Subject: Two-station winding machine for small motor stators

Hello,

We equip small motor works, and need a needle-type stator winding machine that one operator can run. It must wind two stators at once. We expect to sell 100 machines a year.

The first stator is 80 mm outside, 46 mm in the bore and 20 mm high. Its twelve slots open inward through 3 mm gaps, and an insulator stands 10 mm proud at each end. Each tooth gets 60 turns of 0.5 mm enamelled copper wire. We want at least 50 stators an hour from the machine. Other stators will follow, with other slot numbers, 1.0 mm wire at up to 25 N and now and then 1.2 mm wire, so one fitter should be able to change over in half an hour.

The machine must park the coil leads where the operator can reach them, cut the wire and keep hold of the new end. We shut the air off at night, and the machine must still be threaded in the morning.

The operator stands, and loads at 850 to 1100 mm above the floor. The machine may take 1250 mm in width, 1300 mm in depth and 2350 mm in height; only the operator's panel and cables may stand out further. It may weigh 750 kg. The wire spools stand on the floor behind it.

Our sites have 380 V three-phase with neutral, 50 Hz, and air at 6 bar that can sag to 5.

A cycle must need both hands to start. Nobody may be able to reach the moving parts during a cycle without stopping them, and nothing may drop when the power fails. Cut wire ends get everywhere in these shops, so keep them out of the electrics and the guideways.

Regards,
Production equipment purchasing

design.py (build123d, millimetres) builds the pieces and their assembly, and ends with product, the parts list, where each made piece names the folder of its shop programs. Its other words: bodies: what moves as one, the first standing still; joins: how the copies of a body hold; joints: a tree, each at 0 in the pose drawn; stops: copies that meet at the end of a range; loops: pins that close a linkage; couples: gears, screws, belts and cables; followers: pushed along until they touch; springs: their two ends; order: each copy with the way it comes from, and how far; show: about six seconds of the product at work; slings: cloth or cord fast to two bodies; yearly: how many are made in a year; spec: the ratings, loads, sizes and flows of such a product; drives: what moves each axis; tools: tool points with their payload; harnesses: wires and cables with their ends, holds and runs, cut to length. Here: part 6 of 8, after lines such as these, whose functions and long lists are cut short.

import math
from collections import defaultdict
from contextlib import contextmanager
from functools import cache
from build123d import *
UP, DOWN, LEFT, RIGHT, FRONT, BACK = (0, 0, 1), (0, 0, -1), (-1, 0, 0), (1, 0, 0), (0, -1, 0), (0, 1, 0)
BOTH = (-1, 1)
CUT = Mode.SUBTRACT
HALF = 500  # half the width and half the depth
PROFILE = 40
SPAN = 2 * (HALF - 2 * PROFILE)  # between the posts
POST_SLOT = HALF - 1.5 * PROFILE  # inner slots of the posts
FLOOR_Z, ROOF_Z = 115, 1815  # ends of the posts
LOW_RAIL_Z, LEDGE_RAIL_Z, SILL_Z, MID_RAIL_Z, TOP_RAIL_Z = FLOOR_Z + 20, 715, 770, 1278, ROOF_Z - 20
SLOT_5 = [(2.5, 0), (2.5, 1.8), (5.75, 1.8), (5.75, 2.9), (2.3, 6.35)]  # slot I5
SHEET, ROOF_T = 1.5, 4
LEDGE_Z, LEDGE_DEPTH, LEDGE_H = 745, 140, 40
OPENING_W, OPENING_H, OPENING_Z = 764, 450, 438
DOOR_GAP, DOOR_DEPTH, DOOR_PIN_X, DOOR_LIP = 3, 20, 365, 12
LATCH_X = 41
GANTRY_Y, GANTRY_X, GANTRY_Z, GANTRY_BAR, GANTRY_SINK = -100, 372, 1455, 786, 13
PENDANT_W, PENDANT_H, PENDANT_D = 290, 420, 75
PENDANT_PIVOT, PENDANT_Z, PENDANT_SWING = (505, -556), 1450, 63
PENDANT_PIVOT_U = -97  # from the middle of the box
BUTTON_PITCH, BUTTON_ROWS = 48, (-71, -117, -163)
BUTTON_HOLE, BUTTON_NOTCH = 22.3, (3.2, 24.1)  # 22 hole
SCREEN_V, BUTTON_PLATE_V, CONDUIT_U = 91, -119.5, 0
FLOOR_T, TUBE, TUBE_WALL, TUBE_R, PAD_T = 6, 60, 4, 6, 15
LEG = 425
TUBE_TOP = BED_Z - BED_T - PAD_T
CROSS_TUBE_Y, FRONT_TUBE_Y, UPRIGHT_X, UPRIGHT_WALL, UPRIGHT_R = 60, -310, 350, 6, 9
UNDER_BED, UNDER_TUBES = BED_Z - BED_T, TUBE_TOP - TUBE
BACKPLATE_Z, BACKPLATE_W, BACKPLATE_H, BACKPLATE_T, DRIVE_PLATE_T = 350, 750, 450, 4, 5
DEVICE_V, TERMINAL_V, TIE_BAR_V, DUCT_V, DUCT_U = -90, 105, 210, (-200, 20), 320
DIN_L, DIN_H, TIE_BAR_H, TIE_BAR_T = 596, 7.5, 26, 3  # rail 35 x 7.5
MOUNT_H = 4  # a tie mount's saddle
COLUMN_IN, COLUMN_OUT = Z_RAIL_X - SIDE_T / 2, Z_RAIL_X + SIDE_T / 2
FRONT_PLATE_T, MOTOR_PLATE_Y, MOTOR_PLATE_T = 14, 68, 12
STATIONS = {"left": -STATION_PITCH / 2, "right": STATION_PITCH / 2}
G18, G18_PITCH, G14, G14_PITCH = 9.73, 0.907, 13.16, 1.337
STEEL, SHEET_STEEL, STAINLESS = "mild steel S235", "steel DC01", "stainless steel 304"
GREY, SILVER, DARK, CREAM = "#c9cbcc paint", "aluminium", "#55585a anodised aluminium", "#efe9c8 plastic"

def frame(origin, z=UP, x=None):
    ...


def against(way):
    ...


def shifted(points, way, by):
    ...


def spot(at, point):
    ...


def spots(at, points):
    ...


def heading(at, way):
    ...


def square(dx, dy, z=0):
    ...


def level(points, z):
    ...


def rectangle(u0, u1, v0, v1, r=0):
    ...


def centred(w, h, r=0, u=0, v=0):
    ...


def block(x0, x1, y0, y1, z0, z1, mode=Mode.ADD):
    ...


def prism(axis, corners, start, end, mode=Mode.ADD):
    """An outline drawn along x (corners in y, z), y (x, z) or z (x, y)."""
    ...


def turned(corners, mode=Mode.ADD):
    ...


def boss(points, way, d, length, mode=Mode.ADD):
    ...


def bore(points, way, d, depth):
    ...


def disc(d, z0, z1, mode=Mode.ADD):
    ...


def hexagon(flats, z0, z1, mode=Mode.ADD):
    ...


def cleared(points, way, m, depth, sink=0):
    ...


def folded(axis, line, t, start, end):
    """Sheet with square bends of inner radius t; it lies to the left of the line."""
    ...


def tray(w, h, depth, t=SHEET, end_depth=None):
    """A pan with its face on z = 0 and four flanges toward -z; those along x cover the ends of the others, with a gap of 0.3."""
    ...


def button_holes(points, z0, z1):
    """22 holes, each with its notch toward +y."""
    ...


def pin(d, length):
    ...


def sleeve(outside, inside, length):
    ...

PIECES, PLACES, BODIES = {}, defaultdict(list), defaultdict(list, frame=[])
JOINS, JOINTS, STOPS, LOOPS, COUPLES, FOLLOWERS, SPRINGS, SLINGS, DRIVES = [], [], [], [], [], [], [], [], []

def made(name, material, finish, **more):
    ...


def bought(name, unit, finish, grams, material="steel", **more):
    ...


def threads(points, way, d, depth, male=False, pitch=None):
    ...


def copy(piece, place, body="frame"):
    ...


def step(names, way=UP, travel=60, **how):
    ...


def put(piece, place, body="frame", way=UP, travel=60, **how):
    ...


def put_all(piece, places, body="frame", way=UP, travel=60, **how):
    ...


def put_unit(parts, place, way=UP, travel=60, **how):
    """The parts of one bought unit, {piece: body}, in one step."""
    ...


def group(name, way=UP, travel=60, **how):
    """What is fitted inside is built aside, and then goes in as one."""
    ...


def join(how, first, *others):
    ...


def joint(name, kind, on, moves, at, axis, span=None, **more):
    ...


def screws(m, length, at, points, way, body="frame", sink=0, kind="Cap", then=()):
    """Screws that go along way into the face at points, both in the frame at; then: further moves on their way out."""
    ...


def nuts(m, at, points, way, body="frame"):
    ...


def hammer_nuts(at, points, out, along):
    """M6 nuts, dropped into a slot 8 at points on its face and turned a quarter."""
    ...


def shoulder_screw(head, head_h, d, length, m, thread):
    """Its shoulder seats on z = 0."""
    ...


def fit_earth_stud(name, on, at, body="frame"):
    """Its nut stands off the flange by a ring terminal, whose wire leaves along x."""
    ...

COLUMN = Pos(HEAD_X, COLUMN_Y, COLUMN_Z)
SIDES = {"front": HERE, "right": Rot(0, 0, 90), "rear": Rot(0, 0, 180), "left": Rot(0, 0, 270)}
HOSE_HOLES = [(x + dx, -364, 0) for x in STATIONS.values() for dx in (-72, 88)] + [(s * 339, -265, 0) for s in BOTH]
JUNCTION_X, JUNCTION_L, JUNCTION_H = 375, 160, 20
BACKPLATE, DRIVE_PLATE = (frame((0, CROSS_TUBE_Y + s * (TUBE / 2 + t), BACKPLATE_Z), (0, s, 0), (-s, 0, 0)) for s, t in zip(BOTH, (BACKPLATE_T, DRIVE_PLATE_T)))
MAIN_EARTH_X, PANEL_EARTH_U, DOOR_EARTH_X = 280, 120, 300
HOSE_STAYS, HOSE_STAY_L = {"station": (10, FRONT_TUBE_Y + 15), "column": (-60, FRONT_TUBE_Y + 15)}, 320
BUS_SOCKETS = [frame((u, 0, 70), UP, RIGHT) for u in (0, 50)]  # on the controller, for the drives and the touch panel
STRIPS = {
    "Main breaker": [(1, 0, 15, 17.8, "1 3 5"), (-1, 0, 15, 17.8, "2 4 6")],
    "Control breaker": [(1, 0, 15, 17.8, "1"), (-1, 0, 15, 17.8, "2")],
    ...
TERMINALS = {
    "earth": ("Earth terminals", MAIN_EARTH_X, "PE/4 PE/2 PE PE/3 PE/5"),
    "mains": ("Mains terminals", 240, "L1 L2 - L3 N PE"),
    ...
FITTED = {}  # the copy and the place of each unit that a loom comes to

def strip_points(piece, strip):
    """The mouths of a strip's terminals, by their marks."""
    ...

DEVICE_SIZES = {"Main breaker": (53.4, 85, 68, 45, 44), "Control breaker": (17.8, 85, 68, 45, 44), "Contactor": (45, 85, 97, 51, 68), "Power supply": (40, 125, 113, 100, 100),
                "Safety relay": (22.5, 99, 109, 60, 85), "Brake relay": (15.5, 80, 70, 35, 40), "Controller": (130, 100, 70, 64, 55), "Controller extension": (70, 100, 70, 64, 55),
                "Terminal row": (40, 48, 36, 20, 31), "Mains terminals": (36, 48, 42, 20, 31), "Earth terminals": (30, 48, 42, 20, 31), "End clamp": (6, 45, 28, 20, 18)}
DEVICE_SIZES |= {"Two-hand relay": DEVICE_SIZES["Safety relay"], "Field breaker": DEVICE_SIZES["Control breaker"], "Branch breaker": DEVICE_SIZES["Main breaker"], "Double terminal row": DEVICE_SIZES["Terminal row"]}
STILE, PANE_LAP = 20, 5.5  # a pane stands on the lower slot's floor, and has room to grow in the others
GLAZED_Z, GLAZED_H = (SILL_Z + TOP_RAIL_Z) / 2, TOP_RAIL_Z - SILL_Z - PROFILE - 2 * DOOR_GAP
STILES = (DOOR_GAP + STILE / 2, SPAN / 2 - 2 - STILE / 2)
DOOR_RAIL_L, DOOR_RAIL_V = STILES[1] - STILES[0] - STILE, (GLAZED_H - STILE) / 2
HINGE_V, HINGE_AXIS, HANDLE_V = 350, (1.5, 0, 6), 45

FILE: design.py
def fit_side_door(side, s):
    wall, name = SIDES[side], f"{side} door {(s + 3) // 2}"
    at, out = wall * frame((s * SPAN / 2, -HALF, GLAZED_Z), FRONT, (-s, 0, 0)), heading(wall, FRONT)
    hinges, handle, middle = [at * Pos(0, k * HINGE_V, 0) for k in BOTH], at * Pos(STILES[1], 0, 0), sum(STILES) / 2
    switch = wall * Pos(s * (SPAN / 2 - STILES[1]), PROFILE - HALF, TOP_RAIL_Z)
    fixings = [(STILES[0], k * HINGE_V, 0) for k in BOTH] + [(STILES[1], k * HANDLE_V, 0) for k in BOTH]
    hammer_nuts(switch, [(0, 0, 0)], BACK, RIGHT)
    sensor = put("Door switch", switch, way=against(out), travel=30)
    screws(6, 16, switch, [(0, 5, 0)], FRONT)
    hammer_nuts(at, [(-PROFILE / 2, k * HINGE_V, 0) for k in BOTH], UP, BACK)
    with group(name, out):
        put("Door pane", Pos(0, 0, PANE_LAP - SLOT_5[-1][1]) * at * Pos(middle, 0, -STILE / 2), name)
        for k in BOTH:
            put("Door rail", at * frame((middle, k * DOOR_RAIL_V, -STILE / 2), RIGHT, BACK), name, heading(at, (0, k, 0)), 20)
        for k, x in zip(BOTH, STILES):
            stile = put("Door stile", at * frame((x, 0, -STILE / 2), BACK, (-k, 0, 0)), name, heading(at, (k, 0, 0)), 20)
            screws(5, 25, at, [(x + k * STILE / 2, j * DOOR_RAIL_V, -STILE / 2) for j in BOTH], (-k, 0, 0), name, 6.5)
        put_all("Door slot nut", [at * Pos(*p) for p in fixings], name, UP, GLAZED_H)
        actuator = put("Door switch actuator", switch * Pos(0, -STILE, -40), name, UP, 40)
        put("Door handle", handle, name, out)
        for hinge in hinges:
            put_unit({"Hinge post leaf": "frame", "Hinge door leaf": name}, hinge, out)
        screws(4, 10, at, level(fixings, 5), DOWN, name, kind="Button")
    screws(6, 16, at, [(-PROFILE / 2, k * HINGE_V, 5) for k in BOTH], DOWN, kind="Button")
    join("clamp", actuator, stile)
    joint(name, "hinge", "frame", name, spot(at, HINGE_AXIS), (0, 0, s), (0, 150 if (side, s) == ("right", -1) else 170), holds_by=[sensor, actuator])


# ======== Cabinet doors, panels and ledge
# The door frame's frame: the origin in the middle of the opening, y up, z outward.

DOORWAY = frame((0, -HALF, OPENING_Z), FRONT, RIGHT)
DOOR_W, DOOR_H = OPENING_W / 2 - DOOR_GAP - 1, OPENING_H - 2 * DOOR_GAP
DOOR_MID = 1 + DOOR_W / 2
FRAME_V = (LOW_RAIL_Z + LEDGE_RAIL_Z) / 2 - OPENING_Z
FRAME_ROWS = (-170, 0, 170)
CATCH_HOLES = [(-18, s * 15, -DOOR_DEPTH) for s in BOTH]
LATCH_V, LATCH_SPINDLE, LATCH_CAM_Z = -4, 24, -DOOR_DEPTH - 3.5
PANEL_Z, PANEL_W, PANEL_H = 452, 904, 666
PANEL_HOLES = [(s * POST_SLOT, k * 290, 0) for s in BOTH for k in (-1, 0, 1)]
PANELS = {side: SIDES[side] * frame((0, -HALF, PANEL_Z), FRONT, RIGHT) for side in ("left", "right", "rear")}
FAN_AT, OUTLET_AT, SWITCH_AT, AIR_AT = (-220, -160), (220, 70), (-3.5, 148), (-300, 100)
CORD_AT, CONDUIT_AT = (-330, -260), (-170, 155)
PANEL_EARTH_V = {"left": -200, "right": -200, "rear": -170}
AIR_HOLES = [(AIR_AT[0], AIR_AT[1] + s * 24, 0) for s in BOTH]
AIR_PORTS, AIR_GROMMET = [frame((s * 47, 0, 30), (s, 0, 0)) for s in BOTH], (AIR_AT[0] + 110, AIR_AT[1], SHEET)
LEDGE = Pos(0, -HALF - LEDGE_DEPTH / 2, LEDGE_Z)
LEDGE_HOLES = [(k * 270, LEDGE_DEPTH / 2, LEDGE_RAIL_Z - LEDGE_Z) for k in (-1, 0, 1)]
LEDGE_BUTTONS = [("Start", -375), ("Red", -322), ("Green", 322), ("Start", 375)]
LEDGE_BUTTON_Y, LEDGE_BAR_T = 12, 8
SHROUD_W, SHROUD_H, SHROUD_T = 76, 65, 2
START_SHROUDS = [(x + math.copysign(3, x), LEDGE_BUTTON_Y, 0) for kind, x in LEDGE_BUTTONS if kind == "Start"]  # clear of the buttons beside them
LEDGE_STUDS, LEDGE_STUD_L = [(x, -45, 0) for x in (-390, 0, 390)] + [(s * 180, 20, 0) for s in BOTH], 37
LEDGE_GROMMET, LEDGE_LOOM_Z = (-250, 46, 0), 679
SWITCH_TERMINALS, SWITCH_PITCH = (frame((0, -24, -34), FRONT, RIGHT), frame((0, 0, -55), DOWN, RIGHT)), 7.5  # line, load
SWITCH_HOLES, SWITCH_PLATE_T, SWITCH_SINK = square(36, 36), 8, 4.5  # four screws through plate and panel take the switching torque
FAN_DEPTH = 75
FLUSH_LATCH, MAIN_SWITCH = "flush cabinet latch 28 x 85 with key, swing handle, cam and rear clamp", "rotary cam switch 32 A, 2 positions 0-1, 3-pole with N and PE terminals, plate 64 x 64, four-hole front mounting, lockable"


@made("Door frame", SHEET_STEEL, GREY)
def make_door_frame():
    w, h = OPENING_W / 2, OPENING_H / 2
    with BuildPart() as part:
        tray(SPAN, LEDGE_RAIL_Z - LOW_RAIL_Z - PROFILE - 1, 32, end_depth=12)
        block(-w, w, -FRAME_V - h - 3, -FRAME_V + h + 3, -SHEET, 0, CUT)
        folded("x", [(h + 6 - FRAME_V, 0), (h - FRAME_V, 0), (h - FRAME_V, -26)], SHEET, SHEET - w, w - SHEET)
        folded("x", [(-h - FRAME_V, -26), (-h - FRAME_V, 0), (-h - 6 - FRAME_V, 0)], SHEET, SHEET - w, w - SHEET)
        for s in BOTH:
            cleared([(s * SPAN / 2, v, -20) for v in FRAME_ROWS], (-s, 0, 0), 6, SHEET)
            cleared([(k * DOOR_PIN_X, s * h - FRAME_V, -DOOR_DEPTH / 2) for k in BOTH], (0, s, 0), 5, SHEET)
        bore([(LEDGE_GROMMET[0], LEDGE_LOOM_Z - OPENING_Z - FRAME_V, 0)], DOWN, 16, SHEET)
    return part.part


@made("Door stop", SHEET_STEEL, GREY)
def make_door_stop():
    with BuildPart() as part:
        block(-30, 20, -OPENING_H / 2, OPENING_H / 2, -DOOR_DEPTH - 3, -DOOR_DEPTH)
        cleared(CATCH_HOLES, DOWN, 4, 3)
    return part.part


def cabinet_door(s):
    tray(DOOR_W, DOOR_H, DOOR_DEPTH)
    bore([(s * (DOOR_PIN_X - DOOR_MID), -DOOR_H / 2, -DOOR_DEPTH / 2)], BACK, 6.2, DOOR_H)


@made("Left cabinet door", SHEET_STEEL, GREY)
def make_left_cabinet_door():
    edge = DOOR_W / 2
    with BuildPart() as part:
        cabinet_door(-1)
        block(edge - SHEET, edge, -DOOR_H / 2 + SHEET, DOOR_H / 2 - SHEET, -DOOR_DEPTH, 5 - DOOR_DEPTH, CUT)
        folded("y", [(edge + DOOR_LIP, SHEET - DOOR_DEPTH), (edge, SHEET - DOOR_DEPTH), (edge, -10)], SHEET, 15 - DOOR_H / 2, DOOR_H / 2 - 15)  # the right door shuts on this lip
    return part.part


@made("Right cabinet door", SHEET_STEEL, GREY)
def make_right_cabinet_door():
    with BuildPart() as part:
        cabinet_door(1)
        block(-DOOR_W / 2, SHEET - DOOR_W / 2, -DOOR_H / 2 + SHEET, DOOR_H / 2 - SHEET, -DOOR_DEPTH, SHEET + 0.5 - DOOR_DEPTH, CUT)  # room for the left door's lip
        prism("z", centred(23, 78, 11, LATCH_X - DOOR_MID, LATCH_V), -SHEET, 0, CUT)
    return part.part


@bought("Door pin", "shoulder screw 6 x 5, M5", "steel", 5, threads=threads([(0, 0, 0)], DOWN, 5, 8, True))
def make_door_pin():
    return shoulder_screw(10, 4, 6, 5, 5, 8)


@bought("Door washer", "nylon spacer 6.2 x 12 x 3", "black plastic", 0.3, "PA6")
def make_door_washer():
    return sleeve(12, 6.2, DOOR_GAP)


@bought("Door magnet", "magnetic catch 46 x 14, 4 kg", "white plastic", 18, "ABS and ferrite", threads=threads(CATCH_HOLES, UP, 4, 11))
def make_door_magnet():
    with BuildPart() as part:
        block(-25, -11, -23, 23, -DOOR_DEPTH, -SHEET)
        bore(CATCH_HOLES, UP, 4, 11)
    return part.part


@bought("Latch housing", FLUSH_LATCH, "chrome", 90, "zinc")
def make_latch_housing():
    with BuildPart() as part:
        prism("z", centred(28, 85, 13.5), 0, 3)
        prism("z", centred(23, 78, 11), -20, 0)
        bore([(0, LATCH_SPINDLE, 3)], DOWN, 10.1, 23)
        boss([(0, -30, 3)], UP, 13, 2)  # key barrel
        boss([(x, LATCH_SPINDLE + y, -20) for x, y in ((-6, 8.5), (8.5, -6))], DOWN, 3, 6)  # the cam's stops
    return part.part


@bought("Latch handle", FLUSH_LATCH, "dark steel", 40, "zinc")
def make_latch_handle():
    with BuildPart() as part:
        prism("z", rectangle(-8, 8, -45, 10, 7), 3, 7)
        disc(10, LATCH_CAM_Z, 3)
    return part.part


@bought("Latch cam", FLUSH_LATCH, "zinc steel", 12)
def make_latch_cam():
    with BuildPart() as part:
        prism("z", [(-36, -7, 2), (7, -7, 6.9), (7, 7, 6.9), (-36, 7, 2)], LATCH_CAM_Z - 3, LATCH_CAM_Z)
        prism("x", [(2, LATCH_CAM_Z), (7, LATCH_CAM_Z - 1.5), (7, LATCH_CAM_Z)], -36, -14, CUT)  # lead-in
    return part.part


def panel():
    prism("z", centred(PANEL_W, PANEL_H, 3), 0, SHEET)
    cleared(PANEL_HOLES, UP, 6, SHEET)


@made("Rear panel", SHEET_STEEL, GREY)
def make_rear_panel():
    with BuildPart() as part:
        panel()
    return part.part


@made("Left panel", SHEET_STEEL, GREY)
def make_left_panel():
    with BuildPart() as part:
        panel()
        prism("z", centred(124, 124, 1, *FAN_AT), 0, SHEET, CUT)
        cleared(AIR_HOLES, UP, 5, SHEET)
        bore([AIR_GROMMET], DOWN, 16, SHEET)
    return part.part


@made("Right panel", SHEET_STEEL, GREY)
def make_right_panel():
    with BuildPart() as part:
        panel()
        prism("z", centred(124, 124, 1, *OUTLET_AT), 0, SHEET, CUT)
        bore([(*SWITCH_AT, 0)], UP, BUTTON_HOLE, SHEET)
        cleared(spots(Pos(*SWITCH_AT), SWITCH_HOLES), UP, 4, SHEET)
        bore([(*CORD_AT, 0), (*CONDUIT_AT, 0)], UP, 25.3, SHEET)
    return part.part


def grille(depth):
    with BuildPart() as part:
        prism("z", centred(148.5, 148.5, 6), 0, 16)
        prism("z", centred(124, 124, 2), -depth, 0)
        with Locations((0, 0, 16)):  # louvres
            with GridLocations(1, 14, 1, 9):
                Box(124, 8, 16, mode=CUT)
        for s in BOTH:  # barbs
            prism("y", [(s * 61, -SHEET), (s * 62.5, -SHEET), (s * 62, -8), (s * 61, -8)], -15, 15)
    return part.part


@bought("Filter fan", "snap-in filter fan 148 x 148, 55 m3/h, 24 V 7 W", "light grey plastic", 600, "ABS")
def make_filter_fan():
    return grille(FAN_DEPTH)


@bought("Outlet filter", "snap-in outlet filter 148 x 148", "light grey plastic", 200, "ABS")
def make_outlet_filter():
    return grille(20)


@bought("Air service unit", "air service unit G1/4, lockable dump valve and filter-regulator with gauge, 800 L/min", "grey paint", 400, "aluminium",
        threads=threads([(0, s * 24, 0) for s in BOTH], UP, 5, 10) + [t for at in AIR_PORTS for t in threads([spot(at, (0, 0, 0))], heading(at, DOWN), G14, 10, pitch=G14_PITCH)])
def make_air_service_unit():
    with BuildPart() as part:
        block(-7, 7, -32, 32, 0, 12)
        block(-47, 47, -20, 20, 10, 50)
        boss([(27, -20, 30)], FRONT, 36, 68)  # bowl
        boss([(s * 27, 20, 30) for s in BOTH], BACK, 28, 40)  # knobs
        boss([(27, 0, 50)], UP, 38, 22)  # gauge
        bore([(0, s * 24, 0) for s in BOTH], UP, 5, 10)
        for port in AIR_PORTS:
            bore([port.position], heading(port, DOWN), G14, 10)
            bore([port.position], heading(port, DOWN), 8, 47)
    return part.part


@bought("Main switch plate", MAIN_SWITCH, "yellow plastic", 30, "PC")
def make_main_switch_plate():
    with BuildPart() as part:
        prism("z", centred(64, 64, 5), 0, SWITCH_PLATE_T)
        disc(22, -10, 0)
        disc(8.1, -10, SWITCH_PLATE_T, CUT)
        cleared(level(SWITCH_HOLES, SWITCH_PLATE_T), DOWN, 4, SWITCH_PLATE_T, SWITCH_SINK)
        boss(level([(8, 24), (-24, -8)], SWITCH_PLATE_T), UP, 4, 5)  # the knob's stops
    return part.part


@bought("Main switch knob", MAIN_SWITCH, "red plastic", 16, "PC")
def make_main_switch_knob():
    with BuildPart() as part:
        disc(8, -10, 8)
        disc(36, 8, 14)
        prism("z", rectangle(-6, 6, -18, 28, 3), 8, 32)
    return part.part


@bought("Main switch body", MAIN_SWITCH, "black plastic", 170, "PA6", threads=threads(level(SWITCH_HOLES, -SHEET), DOWN, 4, 9))
def make_main_switch_body():
    with BuildPart() as part:
        prism("z", centred(48, 48, 5), -55, -SHEET)
        disc(BUTTON_HOLE, -12, 0, CUT)
        bore(level(SWITCH_HOLES, -SHEET), DOWN, 4, 9)  # brass inserts
        for at in SWITCH_TERMINALS:
            bore(spots(at, [(k * SWITCH_PITCH, 0, 0) for k in range(-2, 3)]), heading(at, DOWN), 5, 9)
    return part.part


def gland(bore_d, high):
    with BuildPart() as part:
        hexagon(31, 0, 7)
        turned([(0, -10), (12.5, -10), (12.5, 7), (15, 7), (15, high, 3), (0, high)])
        disc(bore_d, -10, high, CUT)
    return part.part


@bought("Conduit fitting", "straight fitting M25 x 1.5 for corrugated conduit 21.2, nylon", "black plastic", 20, "PA6", threads=threads([(0, 0, 0)], DOWN, 25, 10, True, 1.5))
def make_conduit_fitting():
    return gland(21.2, 36)


@bought("Cord gland", "cord gland M25 x 1.5 for cables of 9 to 18, nylon", "white plastic", 20, "PA6", threads=threads([(0, 0, 0)], DOWN, 25, 10, True, 1.5))
def make_cord_gland():
    return gland(13, 32)


@bought("Gland nut", "gland lock nut M25 x 1.5, nylon", "black plastic", 4, "PA6", threads=threads([(0, 0, -SHEET)], DOWN, 25, 6, pitch=1.5))
def make_gland_nut():
    with BuildPart() as part:
        hexagon(32, -SHEET - 6, -SHEET)
        disc(25, -10, 0, CUT)
    return part.part


@made("Ledge", STAINLESS, "brushed stainless steel")
def make_ledge():
    with BuildPart() as part:
        tray(SPAN, LEDGE_DEPTH, LEDGE_H)
        button_holes([(x, LEDGE_BUTTON_Y, 0) for _, x in LEDGE_BUTTONS], -SHEET, 0)
        cleared(LEDGE_HOLES, FRONT, 6, SHEET)
    return part.part


@made("Start shroud", STAINLESS, "brushed stainless steel")
def make_start_shroud():  # open to the front for the fingers; its roof keeps a hip off the button
    half = SHROUD_W / 2
    with BuildPart() as part:
        folded("y", [(half, 0), (half, SHROUD_H), (-half, SHROUD_H), (-half, 0)], SHROUD_T, -30, 30)
    return part.part


@made("Ledge bar", STEEL, "zinc steel")
def make_ledge_bar():  # backs the rear flange against the weight of one who leans on the ledge
    back = LEDGE_DEPTH / 2 - SHEET
    with BuildPart() as part:
        block(5 - SPAN / 2, SPAN / 2 - 5, back - LEDGE_BAR_T, back, 2 - LEDGE_H, -2 * SHEET)
        cleared(LEDGE_HOLES, FRONT, 6, SHEET + LEDGE_BAR_T)
    return part.part


@made("Ledge bottom", STAINLESS, "stainless steel")
def make_ledge_bottom():
    with BuildPart() as part:
        prism("z", centred(SPAN - 4, LEDGE_DEPTH - 4, 1), 0, SHEET)
        cleared(LEDGE_STUDS, UP, 4, SHEET)
        bore([LEDGE_GROMMET], UP, 16, SHEET)
    return part.part


@bought("Ledge stud", f"tapped weld stud 8 x {LEDGE_STUD_L}, M4, stainless", "stainless steel", 13, STAINLESS, threads=threads([(0, 0, LEDGE_STUD_L)], DOWN, 4, 8))
def make_ledge_stud():
    with BuildPart() as part:
        disc(8, 0, LEDGE_STUD_L)
        disc(4, LEDGE_STUD_L - 8, LEDGE_STUD_L, CUT)
    return part.part


def fit_gland(piece, at, body="frame"):
    put(piece, at, body, heading(at, UP), 15)
    put("Gland nut", at, body, heading(at, DOWN), 12)

def fit_cabinet_doors():
    sheet, latch = DOORWAY * Pos(0, FRAME_V, 0), DOORWAY * Pos(LATCH_X, LATCH_V, 0)
    spindle = latch * Pos(0, LATCH_SPINDLE, 0)
    for s in BOTH:
        hammer_nuts(sheet, [(s * SPAN / 2, v, -20) for v in FRAME_ROWS], (-s, 0, 0), BACK)
    with group("cabinet front", FRONT):
        join("weld", put("Door frame", sheet), stop := put("Door stop", DOORWAY, way=BACK, travel=20))
        put("Grommet", frame((LEDGE_GROMMET[0], -HALF, LEDGE_LOOM_Z), FRONT), way=FRONT, travel=10)
        magnet = put("Door magnet", DOORWAY, way=FRONT)
        screws(4, 12, DOORWAY, shifted(CATCH_HOLES, DOWN, 3), UP)
        for s, side in zip(BOTH, STATIONS):
            name = f"{side} cabinet door"
            door = put(f"{side.title()} cabinet door", DOORWAY * Pos(s * DOOR_MID, 0, 0), name, FRONT)
            fit_earth_stud(f"{side} door", door, frame((s * DOOR_EARTH_X, SHEET - HALF, OPENING_Z - 110), BACK, DOWN), name)
            for k in BOTH:
                pin = DOORWAY * frame((s * DOOR_PIN_X, k * OPENING_H / 2, -DOOR_DEPTH / 2), (0, -k, 0))
                if k < 0:  # the door rests on it, and has play at the top
                    put("Door washer", pin, way=FRONT, travel=20)
                put("Door pin", pin, way=(0, 0, -k), travel=16)
                nuts(5, pin, [(0, 0, -SHEET)], DOWN)
            joint(name, "hinge", "frame", name, spot(pin, (0, 0, 0)), (0, 0, s), (0, 119),
                  **({"holds_by": [magnet, door], "after": {"cabinet latch": 90, "right cabinet door": 90}} if s < 0 else {"holds_by": "hand", "after": {"cabinet latch": 90}}))  # unlatched, the right door swings freely
            STOPS.append({"joint": name, "at": 0, "between": [door, stop]})
        housing, handle = step([copy("Latch housing", latch, name), copy("Latch handle", spindle, "cabinet latch")], FRONT)
        put("Latch cam", spindle, "cabinet latch", BACK, 20)
    for s in BOTH:
        screws(6, 12, sheet, [(s * (SPAN / 2 - SHEET), v, -20) for v in FRAME_ROWS], (s, 0, 0), kind="Button", then=[(0, 0, -15), (-s * 60, 0, 0), (0, 0, -115), (s * 200, 0, 0)])
    join("clamp", housing, door)  # by its own rear clamp, which isn't drawn
    joint("cabinet latch", "hinge", name, "cabinet latch", spot(spindle, (0, 0, 0)), FRONT, (0, 90), holds_by=[housing, handle])


def fit_panels():
    for side, at in PANELS.items():
        out = heading(at, UP)
        hammer_nuts(at, PANEL_HOLES, UP, BACK)
        with group(f"{side} panel", out, 100):
            sheet = put(f"{side.title()} panel", at)
            fit_earth_stud(f"{side} panel", sheet, at * frame((PANEL_EARTH_U, PANEL_EARTH_V[side], 0), DOWN, RIGHT))
            if side == "left":
                join("snap", put("Filter fan", at * Pos(*FAN_AT, SHEET), way=out, travel=90), sheet)
                put("Air service unit", at * Pos(*AIR_AT, SHEET), way=out)
                screws(5, 10, at, AIR_HOLES, UP)
                put("Grommet", at * Pos(*AIR_GROMMET), way=out, travel=10)
                for piece, port in zip(("Air inlet plug", "Supply fitting"), AIR_PORTS):
                    put(piece, at * Pos(*AIR_AT, SHEET) * port, way=heading(at * port, UP), travel=10)
            if side == "right":
                switch = at * Pos(*SWITCH_AT, SHEET)
                join("snap", put("Outlet filter", at * Pos(*OUTLET_AT, SHEET), way=out), sheet)
                pair = put_unit({"Main switch plate": "frame", "Main switch knob": "main switch"}, switch, out)
                put("Main switch body", switch, way=against(out), travel=20)
                screws(4, 12, switch, level(SWITCH_HOLES, SWITCH_PLATE_T), DOWN, sink=SWITCH_SINK)
                joint("main switch", "hinge", "frame", "main switch", spot(switch, (0, 0, 0)), out, (0, 90), holds_by=pair)
                fit_gland("Cord gland", at * Pos(*CORD_AT, SHEET))
                fit_gland("Conduit fitting", at * Pos(*CONDUIT_AT, SHEET))
        screws(6, 12, at, level(PANEL_HOLES, SHEET), DOWN, kind="Button")
    hammer_nuts(LEDGE, LEDGE_HOLES, FRONT, RIGHT)
    with group("ledge", FRONT):
        join("weld", put("Ledge", LEDGE), *put_all("Ledge stud", [LEDGE * frame(p, DOWN) for p in level(LEDGE_STUDS, -SHEET)], way=DOWN),
             *put_all("Start shroud", [LEDGE * Pos(*p) for p in START_SHROUDS]))
        put("Ledge bar", LEDGE, way=DOWN)
        fit_mounts({"ledge tie": ("Ledge-1", LEDGE * frame((30, LEDGE_GROMMET[1], -SHEET), DOWN, RIGHT))})
        fit_buttons([(kind, LEDGE * Pos(x, LEDGE_BUTTON_Y, 0), BACK) for kind, x in LEDGE_BUTTONS], "frame")
    screws(6, 20, LEDGE, shifted(LEDGE_HOLES, FRONT, SHEET + LEDGE_BAR_T), BACK)
    bottom = LEDGE * Pos(0, 0, -LEDGE_H)
    with group("ledge bottom", DOWN, 15):
        put("Ledge bottom", bottom)
        put("Grommet", bottom * frame(LEDGE_GROMMET, DOWN), way=DOWN, travel=10)
    screws(4, 6, bottom, LEDGE_STUDS, UP, kind="Button")


# ======== Push buttons: 22 devices. Each seats on z = 0 and is drawn up by its contact block's ring nut.

BUTTON = "industrial control 22 mm, 24 V, with two contacts"
CONTACT_TERMINALS, CONTACT_PITCH = frame((10, 0, -26), RIGHT, BACK), 6
LEGEND = centred(24, 10, v=22)


@bought("Button barrel", BUTTON, "chrome", 14, "zinc", threads=threads([(0, 0, 0)], DOWN, 22, 12, True, 1.5))
def make_button_barrel():
    with BuildPart() as part:
        turned([(0, -12), (11, -12), (11, 0), (14.5, 0), (14.5, 11, 1), (11.5, 11), (11.5, 6), (0, 6)])
    return part.part


@bought("Contact block", BUTTON, "black plastic", 22, "PA6", threads=threads([(0, 0, 0)], DOWN, 22, 12, pitch=1.5))
def make_contact_block():
    with BuildPart() as part:
        disc(29, -14, 0)
        block(-10, 10, -15, 15, -34, -14)
        disc(22, -12, 0, CUT)
        bore(spots(CONTACT_TERMINALS, [((k - 1.5) * CONTACT_PITCH, 0, 0) for k in range(4)]), LEFT, 4, 9)
    return part.part


@bought("Legend holder", "legend holder 30 x 44 for a 22 mm control", "black plastic", 1.5, "ABS")
def make_legend_holder():
    with BuildPart() as part:
        prism("z", [(-15, -15, 8), (15, -15, 8), (15, 29, 1), (-15, 29, 1)], 0, SHEET)
        prism("z", LEGEND, 1, SHEET, CUT)
        disc(BUTTON_HOLE, 0, SHEET, CUT)
    return part.part


@bought("Legend insert", "blank self-adhesive legend insert 24 x 10", "white plastic", 0.1, "PET")
def make_legend_insert():
    with BuildPart() as part:
        prism("z", LEGEND, 1, SHEET)
    return part.part


def flat_cap():
    with BuildPart() as part:
        turned([(0, 6), (11.5, 6), (11.5, 13, 1), (0, 13)])
    return part.part


def mushroom(top, rim):
    """Its skirt stands off the barrel by the stroke."""
    with BuildPart() as part:
        turned([(0, 6), (11.5, 6), (11.5, 14), (14.5, 14), (15, top - rim - 3), (20, top - rim - 1), (20, top - 1, 1.5), (10, top), (0, top)])
    return part.part


@bought("Green cap", BUTTON, "#18a060 plastic", 2.5, "PC")
def make_green_cap():
    return flat_cap()


@bought("Yellow cap", BUTTON, "#ecc818 plastic", 2.5, "PC")
def make_yellow_cap():
    return flat_cap()


@bought("Red cap", BUTTON, "#c02830 plastic", 2.5, "PC")
def make_red_cap():
    return flat_cap()


@bought("Start cap", BUTTON, "#20b070 plastic", 10, "PC")
def make_start_cap():
    return mushroom(30, 3)


@bought("Emergency stop cap", BUTTON, "#b02828 plastic", 14, "PC")
def make_emergency_stop_cap():
    return mushroom(35, 7)


@bought("Selector cap", BUTTON, "black plastic", 5, "PC")
def make_selector_cap():
    with BuildPart() as part:
        disc(23, 6, 14)
        prism("z", centred(7, 26, 2), 14, 27)
    return part.part


def fit_buttons(buttons, body, inserts=False):
    """Each button: its cap, its place, and the way in which its terminals look."""
    places, out = [at for _, at, _ in buttons], heading(buttons[0][1], UP)
    holders = put_all("Legend holder", places, body, out, 20)
    if inserts:
        for holder, insert in zip(holders, put_all("Legend insert", places, body, out, 10)):
            join("glue", insert, holder)
    step([copy(piece, at * Pos(0, 0, SHEET), body) for kind, at, _ in buttons for piece in ("Button barrel", f"{kind} cap")], out, 20)
    put_all("Contact block", [at * frame((0, 0, -SHEET), UP, way) for _, at, way in buttons], body, against(out), 20)


# ======== Pendant
# Its frame: the origin in the middle of its face, y up, z toward the operator.

PENDANT = Pos(*PENDANT_PIVOT, PENDANT_Z) * Rot(0, 0, -PENDANT_SWING) * frame((-PENDANT_PIVOT_U, -PENDANT_D / 2, 0), FRONT, RIGHT)
BRACKET_T, FRICTION_T = 5, 2
PIVOT_BUSH_D, PIVOT_BUSH_L = 12, 8
BRACKET_ROWS = (18, 48)  # from the arm's inner face
PENDANT_BUTTONS = [(kind, (k - 1.5) * BUTTON_PITCH, v) for v, last in zip(BUTTON_ROWS, ("Selector", "Red", "Emergency stop")) for k, kind in enumerate(("Green", "Yellow", "Yellow", last))]
PLATE_HOLES = [(i * 125, BUTTON_PLATE_V + j * 72.5, 0) for i in (-1, 0, 1) for j in (-1, 0, 1) if i or j]
LID_INSET, LID_SCREW_U, LID_SCREW_DEPTH, NUT_STRIP_T = SHEET + 0.3, 110, 11, 3
LID_HOLES = [(k * LID_SCREW_U, PENDANT_H / 2, LID_SCREW_DEPTH - PENDANT_D) for k in BOTH]
SCREEN_W, SCREEN_H = 259, 201  # the touch panel's case; its cut-out is 1 larger
TOUCH_PANEL = "touch screen terminal 10.1 inch, cut-out 260 x 202, 24 V, with a clamp at each corner"
SCREEN_CLAMPS = [frame((s * SCREEN_W / 2, k * 70, 0), UP, (s, 0, 0)) for s in BOTH for k in BOTH]


def above(points, s):
    return [(x, s * y, z) for x, y, z in points]


@made("Pendant box", SHEET_STEEL, "#dedfe2 paint")
def make_pendant_box():
    with BuildPart() as part:
        tray(PENDANT_W, PENDANT_H, PENDANT_D)
        prism("z", centred(SCREEN_W + 1, SCREEN_H + 1, 1, v=SCREEN_V), -SHEET, 0, CUT)
        prism("z", centred(200, 130, 3, v=BUTTON_ROWS[1]), -SHEET, 0, CUT)
        cleared(PLATE_HOLES, DOWN, 3, SHEET)
        cleared([(PENDANT_PIVOT_U, PENDANT_H / 2, -PENDANT_D / 2)], FRONT, 8, PENDANT_H)
        cleared(LID_HOLES, FRONT, 3, PENDANT_H)
        bore([(CONDUIT_U, -PENDANT_H / 2, -PENDANT_D / 2)], BACK, 25.3, SHEET)
    return part.part


@made("Pendant lid", SHEET_STEEL, "#dedfe2 paint")
def make_pendant_lid():
    with BuildPart() as part:
        tray(PENDANT_W - 2 * LID_INSET, PENDANT_H - 2 * LID_INSET, 18)
        cleared(level(LID_HOLES, -LID_SCREW_DEPTH), FRONT, 3, PENDANT_H)
    return part.part


@made("Nut strip", SHEET_STEEL, "#dedfe2 paint")
def make_nut_strip():  # takes the lid's screws
    with BuildPart() as part:
        prism("z", centred(2 * LID_SCREW_U + 16, 12, 2), 0, NUT_STRIP_T)
        bore([(k * LID_SCREW_U, 0, 0) for k in BOTH], UP, 3, NUT_STRIP_T)
    return part.part


@made("Nut frame", SHEET_STEEL, "#dedfe2 paint")
def make_nut_frame():  # takes the button plate's screws
    with BuildPart() as part:
        prism("z", centred(262, 157, 2, v=BUTTON_PLATE_V), -NUT_STRIP_T, 0)
        prism("z", centred(238, 133, 3, v=BUTTON_PLATE_V), -NUT_STRIP_T, 0, CUT)
        bore(PLATE_HOLES, DOWN, 3, NUT_STRIP_T)
    return part.part


@made("Button plate", STAINLESS, "brushed stainless steel")
def make_button_plate():
    with BuildPart() as part:
        prism("z", centred(264, 157, 2, v=BUTTON_PLATE_V), 0, SHEET)
        button_holes([(u, v, 0) for _, u, v in PENDANT_BUTTONS], 0, SHEET)
        cleared(PLATE_HOLES, UP, 3, SHEET)
    return part.part


def pendant_bracket():
    """The upper one: the origin on the post's slot, level with the arm's underside."""
    x, y = PENDANT_PIVOT[0] - POST_SLOT, PENDANT_PIVOT[1] + HALF
    folded("x", [(-20, BRACKET_T), (0, BRACKET_T), (0, -60)][::-1], BRACKET_T, -19, 19)
    prism("z", [(-19, -15), (-19, y - 19, 30), (x + 19, y - 19, 18), (x + 19, y + 19, 18), (19, y + 19, 10), (19, -15)], 0, BRACKET_T)
    bore([(x, y, 0)], UP, PIVOT_BUSH_D + 0.2, BRACKET_T)
    cleared([(0, 0, -v) for v in BRACKET_ROWS], FRONT, 6, BRACKET_T)


@made("Upper pendant bracket", STAINLESS, "brushed stainless steel")
def make_upper_pendant_bracket():
    with BuildPart() as part:
        pendant_bracket()
    return part.part


@made("Lower pendant bracket", STAINLESS, "brushed stainless steel")
def make_lower_pendant_bracket():
    with BuildPart() as part:
        pendant_bracket()
        mirror(about=Plane.XY, mode=Mode.REPLACE)
    return part.part


@bought("Pivot knob", "knurled clamp knob 36, stud M8 x 18", "black plastic", 22, "PA6 and steel", threads=threads([(0, 0, 0)], DOWN, 8, 18, True))
def make_pivot_knob():
    with BuildPart() as part:
        turned([(0, -18), (4, -18), (4, 0), (11, 0), (11, 3), (18, 3), (18, 10, 2), (0, 10)])
    return part.part


@bought("Friction washer", "nylon washer 12.4 x 30 x 2", "black plastic", 1.5, "PA6")
def make_friction_washer():
    return sleeve(30, PIVOT_BUSH_D + 0.4, FRICTION_T)


@bought("Pivot bush", f"steel spacer sleeve 8.2 x {PIVOT_BUSH_D} x {PIVOT_BUSH_L}", "zinc steel", 3.8)
def make_pivot_bush():  # the knob clamps it to the box and turns with both
    return sleeve(PIVOT_BUSH_D, 8.2, PIVOT_BUSH_L)


@bought("Pivot spring", "disc spring DIN 2093 C 25 x 12.2 x 0.7, 1.6 high when free", "blackened steel", 2, "spring steel")
def make_pivot_spring():  # as fitted, it presses the bracket on the friction washer with 580 N
    high = PIVOT_BUSH_L - FRICTION_T - BRACKET_T
    with BuildPart() as part:
        turned([(12.5, 0), (12.5, 0.7), (6.1, high), (6.1, high - 0.7)])
    return part.part


@bought("Weld nut", "hexagon weld nut M8", "steel", 6, threads=threads([(0, 0, 0)], UP, 8, 6.5))
def make_weld_nut():
    with BuildPart() as part:
        hexagon(14, 0, 6.5)
        disc(8, 0, 6.5, CUT)
    return part.part


@bought("Touch panel", TOUCH_PANEL, "#a9a9a2 plastic", 1260, "PC-ABS")
def make_touch_panel():
    with BuildPart() as part:
        prism("z", centred(271, 213, 7), 0, 6)
        prism("z", centred(SCREEN_W, SCREEN_H, 3), -40, 0)
        block(-132, 132, -76, 76, 5, 6, CUT)
        bore([(-110, 88, 6)], DOWN, 5, 0.5)  # window of the power lamp
        with Locations(*[at * Pos(0, 0, -16) for at in SCREEN_CLAMPS]):  # pockets for the clamps' hooks
            Box(8, 12, 4, mode=CUT)
    return part.part


@bought("Screen clamp", "hook-in clamp for a touch panel, M4", "black plastic", 3, "PA6 and steel", threads=threads([(5, 0, -12)], DOWN, 4, 8))
def make_screen_clamp():
    with BuildPart() as part:
        prism("y", [(-3, -14), (0, -14), (0, -12), (10, -12), (10, -20), (0, -20), (0, -18), (-3, -18)], -6, 6)
        bore([(5, 0, -12)], DOWN, 4, 8)
    return part.part


@bought("Touch screen", TOUCH_PANEL, "#62656c plastic", 40, "PET")
def make_touch_screen():  # the resistive screen's foil
    with BuildPart() as part:
        block(-132, 132, -76, 76, 5, 6)
        block(-111.5, 111.5, -62.5, 62.5, 5.6, 6, CUT)
    return part.part


def fit_pendant():
    reach = PENDANT_H / 2 + FRICTION_T
    for s, piece in zip(BOTH, ("Lower pendant bracket", "Upper pendant bracket")):
        at, holes = Pos(POST_SLOT, -HALF, PENDANT_Z + s * reach), [(0, 0, -s * v) for v in BRACKET_ROWS]
        hammer_nuts(at, holes, FRONT, UP)
        bracket = put(piece, at, way=FRONT)
        screws(6, 16, at, shifted(holes, FRONT, BRACKET_T), BACK)
    out = heading(PENDANT, UP)
    with group("pendant", FRONT, 200):
        box = put("Pendant box", PENDANT, "pendant")
        join("weld", put("Nut frame", PENDANT * Pos(0, 0, -SHEET), "pendant", against(out), 80), box)
        for s in BOTH:
            join("weld", put("Weld nut", frame((*PENDANT_PIVOT, PENDANT_Z + s * (PENDANT_H / 2 - SHEET)), (0, 0, -s)), "pendant", against(out)), box)
        fit_earth_stud("pendant", box, PENDANT * frame((90, -30, -SHEET), DOWN, LEFT), "pendant")
        panel_case, _ = put_unit({"Touch panel": "pendant", "Touch screen": "pendant"}, PENDANT * Pos(0, SCREEN_V, 0), out)
        join("clamp", panel_case, box)
        for at in [PENDANT * Pos(0, SCREEN_V, 0) * place for place in SCREEN_CLAMPS]:
            put("Screen clamp", at, "pendant", path=[heading(at, (3.2, 0, 0)), heading(at, (0, 0, -70))])
            screws(4, 20, at, [(5, 0, -SHEET - 20)], UP, "pendant", kind="Set")
        put("Button plate", PENDANT, "pendant", out)
        screws(3, 8, PENDANT, level(PLATE_HOLES, SHEET), DOWN, "pendant", kind="Button")
        fit_buttons([(kind, PENDANT * Pos(u, v, SHEET), (u, 0, 0)) for kind, u, v in PENDANT_BUTTONS], "pendant", True)
        fit_gland("Conduit fitting", PENDANT * frame((CONDUIT_U, -PENDANT_H / 2, -PENDANT_D / 2), FRONT), "pendant")
    for s in BOTH:
        seat = frame((*PENDANT_PIVOT, PENDANT_Z + s * PENDANT_H / 2), (0, 0, s))
        washer = put("Friction washer", seat, "pendant", out)
        for piece, z in (("Pivot bush", 0), ("Pivot spring", FRICTION_T + BRACKET_T), ("Pivot knob", PIVOT_BUSH_L)):
            put(piece, seat * Pos(0, 0, z), "pendant", (0, 0, s), 25)
    with group("pendant lid", against(out), 25):
        back = PENDANT * frame((0, 0, -PENDANT_D), DOWN, LEFT)
        strips = [back * frame((0, s * (PENDANT_H / 2 - LID_INSET - SHEET), -LID_SCREW_DEPTH), (0, -s, 0), RIGHT) for s in BOTH]
        join("weld", put("Pendant lid", back, "pendant"), *put_all("Nut strip", strips, "pendant", out, 20))
    for s in BOTH:
        screws(3, 8, PENDANT, above(LID_HOLES, s), (0, -s, 0), "pendant", kind="Button")
    joint("pendant", "hinge", "frame", "pendant", (*PENDANT_PIVOT, PENDANT_Z), UP, (-108, 130), holds_by=[washer, bracket])


# Supplies: mains 3 x 380 V + N + PE, 10 A, by the cord to the main switch, breaker Q1 (16 A) and contactors K1 and K2 in series;
#   from there to the Z drive, and by breaker Q4 (10 A) to the four 230 V drives; 230 V, 2 A from breaker Q2 (6 A) to the drives' logic and supply G1;
#   24 V, 5.2 of 6.5 A from G1, its minus earthed, by the three 3 A channels of Q3: safety contacts, controller, field; air at 6 bar from the service unit.
# Z servo (400 V, 11.9 A) and Y servo (230 V, 2.8 A): their drives, by the column loom. X servo (230 V, 2.8 A) and both index
#   servos (230 V, 5.5 A): their drives, by a pair of cables each. The drives follow the controller on one bus.
#   The Z drive's chopper turns the head's braking energy into heat in the braking resistor (300 W), whose thermal switch lies in the coil wire of K1.
# Z brake (24 V, 1 A): relay K3; Z sensors, pressure switch and the tilt cylinders' switches: controller inputs; eight valve coils (24 V, 0.1 A each):
#   controller outputs; dump valve (24 V, 0.1 A): the curtain relay; all by the column loom.
# Switches on the release, hook and lift cylinders: controller inputs, along the station hoses. No axis winds until all seven switches are made.
# Light curtain: its two channels go straight to the curtain relay, which a pulse on REARM pulls in, and which then holds itself while the curtain is clear.
#   A broken beam at once cuts MOVE_24V: the drives stop, the valves spring shut and hold each cylinder where it is, and the dump valve vents the supply.
# Start buttons (a making and a breaking contact each): the two-hand relay. Pressed together for a moment, they give REARM by its contact 23-24, and START to the
#   controller by 13-14; the cycle then runs to its end with the hands off. The ledge's red button pauses it, and the green one lets it go on.
#   With the selector on manual, the pendant's reset button gives REARM through the controller, and one person jogs, homes, indexes, clamps and cuts from there.
# Emergency stop and four door switches: two chains in series to the stop relay, which does the same and drops K1 and K2 after 0.05 s.
# Door switches, curtain, break sensors, lamp (24 V, 0.7 A) and tower (24 V, 0.2 A): the looms on the two front posts, each from a junction box under the bed.
# Touch panel (24 V, 0.4 A, Ethernet) and twelve controls: the pendant loom. Ledge buttons: the ledge loom. Fan (24 V, 0.3 A): the drive control loom.

HARNESSES = []
FIELD_AMPS = 2.2  # all that hangs on the field channel of breaker Q3
HEAD_LOOP = 320  # free length from the column to each clip on the head
HOOK_HOSE_L, HOOK_CABLE_L = (276, 270), 264  # free lengths from the bed to each cutter
ORIGIN = (0, 0, 0)
MOTOR_NETS, ENCODER_NETS = "U V W PE", "5V GND DATA+ DATA- BAT+ BAT-"
HOSES = {4: "clear PU hose 4x2.5", 6: "clear PU hose 6x4"}
PLUG_L = {"M8": 30, "M12": 40, "M23": 64, "RJ45": 22, "D-sub": 34, "pluggable": 10, "ferrule": 5}
LOOM_Y = CROSS_TUBE_Y - TUBE / 2 - BACKPLATE_T - DIN_H - STRIPS["Terminal row"][0][2]  # where the looms rise from their terminals


def ahead(socket, distance):
    return spot(socket, (0, 0, distance))


def pole(net):
    """L1 for L1_K2, PE for PE/2."""
    return net.split("/")[0].split("_")[0]


def is_mains(net):
    return pole(net) in ("L1", "L2", "L3", "LC", "N", "PE")


def is_supply(net):
    return pole(net) in ("+24V", "0V")


def wire_size(net):
    if is_mains(net):
        return {"PE": "2.5 mm2 green-yellow", "N": "2.5 mm2 blue 600 V", "LC": "1 mm2 red 600 V"}.get(pole(net), "2.5 mm2 black 600 V")
    return {"+24V": "0.75 mm2 brown", "0V": "0.75 mm2 white"}.get(pole(net), "0.5 mm2 yellow" if net.startswith(("STO", "OSSD")) else "0.5 mm2 blue")


def current(net, load):
    """Lines and supplies carry the load; the other nets their own small currents."""
    own = {"PE": 0, "LC": 2, "+24V": min(load, FIELD_AMPS), "+24V_RELAYS": 2.2, "+24V_PLC": 0.8, "SAFE_24V": min(load, 0.6), "MOVE_24V": min(load, 0.6), "LATE_24V": 1.2,
           "BRAKE_24V": 1, "BRAKE": 1, "K1_FEED": 0.25, "K1_COIL": 0.25, "K2_COIL": 0.25}
    return own.get(net.split("/")[0], load if is_mains(net) or is_supply(net) or net.endswith(("_U", "_V", "_W")) else 0.1)


class Harness:
    """One loom. A socket is a frame on a mouth, with z the way out and x along the pins. Hoses and stiff cables have a bend radius; the rest is dressed."""

    def __init__(self, name, after, bend=None):
        self.ends, self.holds, self.runs, self.wires, self.cables, self.pins, self.cores, self.bend = {}, {}, [], [], [], {}, {}, bend
        HARNESSES.append({"name": name, "after": after, "ends": self.ends, "holds": self.holds, "runs": self.runs, "wires": self.wires, "cables": self.cables})

    def end(self, name, on, by, socket, nets="", **more):
        self.ends[name] = {"on": on, "by": by, "at": spot(socket, ORIGIN), "out": heading(socket, UP), "row": heading(socket, RIGHT), **more}
        self.pins[name] = {net: str(pin) for pin, net in zip(more.get("pins", range(1, 99)), nets.split()) if net != "-"}
        return name

    def terminals(self, name, on, socket, pitch, nets):
        count = len(nets.split())
        return self.end(name, on, "ferrule", socket, nets, pins={str(k + 1): spot(socket, ((k - (count - 1) / 2) * pitch, 0, 0)) for k in range(count)})

    def strip(self, name, device, piece, strip, nets):
        on, at = FITTED[device]
        side, u, z = strip[:3]
        socket = at * frame((u, side * DEVICE_SIZES[piece][1] / 2, z), (0, side, 0), RIGHT)
        return self.end(name, on, "ferrule", socket, nets, pins={mark: spot(at, p) for mark, p in strip_points(piece, strip).items()})

    def row(self, name):
        """The upper side of a row of terminals on the backplate."""
        piece, _, nets = TERMINALS[name]
        return self.strip(name, name, piece, STRIPS[piece][1], nets)

    def hold(self, point, along, **how):
        self.holds[name := f"{'hold' if how else 'fork'} {len(self.holds) + 1}"] = {**how, "at": point, "along": along}
        return name

    def stripped(self, rows, point, body):
        """Where the jackets of the cables from these rows end; their cores go on singly."""
        self.ends["cores"] = {"by": "strip", "at": point, "along": UP, "body": body}
        self.pins["cores"] = {net: str(k + 1) for k, net in enumerate(net for row in rows for net in self.pins[row])}
        return "cores"

    def tie(self, mount, across):
        """A tie round a bundle of that size, on one of the MOUNTS."""
        on, at = FITTED[mount]
        return self.hold(ahead(at, MOUNT_H + across / 2), heading(at, RIGHT), tie=on)

    def stay_tie(self, stay, z, side, across):
        x, y = HOSE_STAYS[stay]
        return self.hold((x, y + side * (2.5 + across / 2), z), UP, tie=nearest("Hose stay", (x, y, z)))

    def at(self, node):
        return {**self.ends, **self.holds}[node]["at"]

    def cut_length(self, start, *points, end, bend):
        """The length of a way with rounded corners, from behind one plug to the other."""
        way = [Vector(p) for p in (self.at(start), *points, self.at(end))]
        legs = [b - a for a, b in zip(way, way[1:])]
        turns = [math.radians(a.get_angle(b)) for a, b in zip(legs, legs[1:])]
        plugs = sum(PLUG_L.get(self.ends[stop]["by"].split()[0], 0) for stop in (start, end) if stop in self.ends)
        return math.ceil(sum(leg.length for leg in legs) - bend * sum(2 * math.tan(turn / 2) - turn for turn in turns) - plugs)

    def lay(self, *via, bend=None, **how):
        """Leads the loom from end or hold to the next, along the points between them."""
        stops = [k for k, stop in enumerate(via) if isinstance(stop, str)]
        for first, last in zip(stops, stops[1:]):
            if self.bend:
                self.hang(via[first], self.cut_length(*via[first:last], end=via[last], bend=bend or self.bend), *via[first + 1:last + 1], **how)
            else:
                self.hang(via[first], 0, *via[first + 1:last + 1], dressed=True, **how)
        return via[-1]

    def hang(self, start, length, *via, **how):
        """One free length."""
        self.runs.append({"via": [start, length, *via], **how})
        return via[-1]

    def comb(self, branches, way, lead, pitch=1, **how):
        """Gathers branches (end, points ...) into a trunk that runs along way through their last points, with forks at that pitch; gives the last fork."""
        reach = lambda branch: round(Vector(branch[-1]).dot(Vector(way)))
        first, *others = sorted(branches, key=reach)
        trunk, forks = first, {}
        for branch in others:
            place = math.ceil(reach(branch) / pitch) * pitch
            if place not in forks:
                forks[place] = self.lay(*trunk, self.hold(*shifted(branch[-1:], way, place - reach(branch) + lead), way), **(how if forks else {}))
            trunk = (self.lay(*branch, forks[place]),)
        return trunk[0]

    def bar_tie(self, u, across):
        return self.hold(spot(BACKPLATE, (u, TIE_BAR_V, TIE_BAR_H + across / 2)), UP, tie="Tie bar-1")

    def from_controller(self, port, bar):
        """From a bus socket of the controller, over duct and terminals, to a tie on the bar."""
        socket = FITTED["PLC"][1] * BUS_SOCKETS[port]
        (x, y, z), (tie_x, tie_y, tie_z) = ahead(socket, 55), self.at(bar)
        self.lay(self.end("controller", "Controller-1", "RJ45", socket), (x, y, z), (tie_x + (x - tie_x) / 4, tie_y - 30, tie_z - 90), (tie_x, tie_y, tie_z - 25), bar)
        return "controller"

    def rise(self, rows, across):
        """From rows of terminals up to the tie bar."""
        u = sum(TERMINALS[name][1] for name in rows) / len(rows)
        tie = self.bar_tie(u, across)
        for name in rows:
            x, y, z = self.at(self.row(name))
            self.lay(name, *([(x, y, z + 32), (u, y, self.at(tie)[2] - 18)] if abs(x - u) > 1 else []), tie)
        return tie

    def wire_up(self, ends, load):
        """Single wires, each net looped from one of its terminals to the next in the order of the ends."""
        last = {}
        for end in ends:
            for net, pin in self.pins[end].items():
                if net in last:
                    self.wires.append([net.split("/")[0], last[net], f"{end}.{pin}", self.cores.get(net) or wire_size(net), current(net, load)])
                last[net] = f"{end}.{pin}"

    def cable(self, kind, d, start, end, load=0.1, nets=None):
        """A cable with a core for each net of its far end."""
        colours = iter(("black", "white", "grey", "pink", "violet", "orange", "red", "green"))
        colour = lambda net: {"PE": "green-yellow", "N": "blue", "0V": "blue", "+24V": "brown", "L1": "brown", "L2": "black", "L3": "grey"}.get(pole(net)) or next(colours)
        cores = [[net.split("/")[0], self.pins[start][net], self.pins[end][net], colour(net), current(net, load)] for net in nets or self.pins[end]]
        self.cables.append({"kind": kind, "d": d, "from": start, "to": end, **({"cores": cores} if cores else {})})
        if end == "cores":
            self.cores.update({net: f"{kind.split()[0].split('x')[1]} mm2 {core[3]}" for net, core in zip(nets, cores)})


# ---- Tie mounts: what each is stuck on, and its frame, with x along the loom

POST_TIES, RAIL_TIES, HANGER_TIES = (830, 1110, 1390, 1670), (-370, -230), (1520, 1715)
COLUMN_LOOM_X, HOSE_TIES, STAY_TIES = HOSE_STAYS["column"][0], (90, 190, 280), (315, 440, 568)
SIDE_TIE, SENSOR_TIE, BRAKE_TIE = (150, 355), (68, 388), (68, 443)  # on the column's sides
BASE_MOUNTS = {
    **{name: ("Base tube-8", frame((x, CROSS_TUBE_Y, UNDER_TUBES), DOWN, BACK)) for name, x in
       (("left index", STATIONS["left"]), ("right index", STATIONS["right"]), ("drive feed", TERMINALS["feed"][1]), ("drive control", TERMINALS["drives"][1]), ("column loom", COLUMN_LOOM_X))},
    **{f"{side} hoses {k}": ("Base tube-9", frame((s * x, FRONT_TUBE_Y, UNDER_TUBES), DOWN, RIGHT)) for s, side in zip(BOTH, STATIONS) for k, x in enumerate(HOSE_TIES)},
    **{f"{side} post loom": ("Base tube-9", frame((s * JUNCTION_X, FRONT_TUBE_Y, UNDER_TUBES), DOWN, BACK)) for s, side in zip(BOTH, STATIONS)},
    **{hole: ("Base tube-9", frame((hole[0], FRONT_TUBE_Y + s * TUBE / 2, TUBE_TOP - TUBE / 2), (0, s, 0), UP)) for hole in HOSE_HOLES for s in [1 if hole[1] > FRONT_TUBE_Y else -1]},
    "cord": ("Base tube-2", frame((LEG + 5, -240, FLOOR_Z + TUBE), UP, BACK)),
    "cord 2": ("Base tube-2", frame((LEG + 5, -110, FLOOR_Z + TUBE), UP, BACK)),
    "switch cable": ("Base upright-2", frame((UPRIGHT_X - 11, CROSS_TUBE_Y - TUBE / 2, 612), FRONT, RIGHT)),
    "air 0": ("Base upright-1", frame((-UPRIGHT_X - TUBE / 2, CROSS_TUBE_Y, PANEL_Z + AIR_AT[1]), LEFT, BACK)),
    "air 1": ("Floor plate-1", frame((-360, -200, FLOOR_Z), UP, BACK)),
}
CABINET_MOUNTS = {
    "right trunk": ("Bed-1", frame((180, LOOM_Y, UNDER_BED), DOWN, RIGHT)),
    **{f"ledge loom {k}": ("Bed-1", frame((LEDGE_GROMMET[0], y, UNDER_BED), DOWN, BACK)) for k, y in enumerate((-130, -400))},
    "switch loom": ("Bed-1", frame((-222, -140, UNDER_BED), DOWN, BACK)),
    "pendant loom": ("Bed-1", frame((220, -90, UNDER_BED), DOWN, (1, -1, 0))),
    **{name: ("Drive plate-1", DRIVE_PLATE * frame((-x, 80, 0), UP, BACK)) for name, x in (("feed drop", 310), ("control drop", -250))},
}
COLUMN_MOUNTS = {
    "brake": ("Front plate-1", COLUMN * frame((-60, -FRONT_PLATE_T, 507), FRONT, (5, 0, 1))),
    "brake side": ("Left column side-1", COLUMN * frame((-COLUMN_OUT, *BRAKE_TIE), LEFT, (0, -1, 1))),
    **{f"{side} {name} tie": (f"{side.title()} column side-1", COLUMN * frame((s * COLUMN_OUT, *place), (s, 0, 0), way)) for s, side in zip(BOTH, STATIONS)
       for name, place, way in (("side", SIDE_TIE, BACK), ("sensor", SENSOR_TIE, UP))},
}


def nearest(piece, point):
    return f"{piece}-{1 + min(range(len(PLACES[piece])), key=lambda k: (PLACES[piece][k].position - Vector(point)).length)}"


def place_of(name):
    piece, _, number = name.rpartition("-")
    return PLACES[piece][int(number) - 1]


def cage_mounts(s, side):
    inside, behind = s * (HALF - PROFILE), GANTRY_Y + PROFILE / 2
    post, rail, hanger = nearest("Corner post", (inside, -HALF, 0)), nearest("Gantry rail", (inside, 0, TOP_RAIL_Z)), nearest("Gantry hanger", (inside, 0, 0))
    return {**{f"{side} post {z}": (post, frame((inside, -POST_SLOT, z), (-s, 0, 0), UP)) for z in POST_TIES},
            **{f"{side} rail {y}": (rail, frame((inside, y, TOP_RAIL_Z), (-s, 0, 0), BACK)) for y in RAIL_TIES},
            **{f"{side} hanger {z}": (hanger, frame((s * GANTRY_X, behind, z), BACK, UP)) for z in HANGER_TIES},
            f"{side} bar": ("Gantry bar-1", frame((s * 240, behind, GANTRY_Z), BACK, RIGHT))}
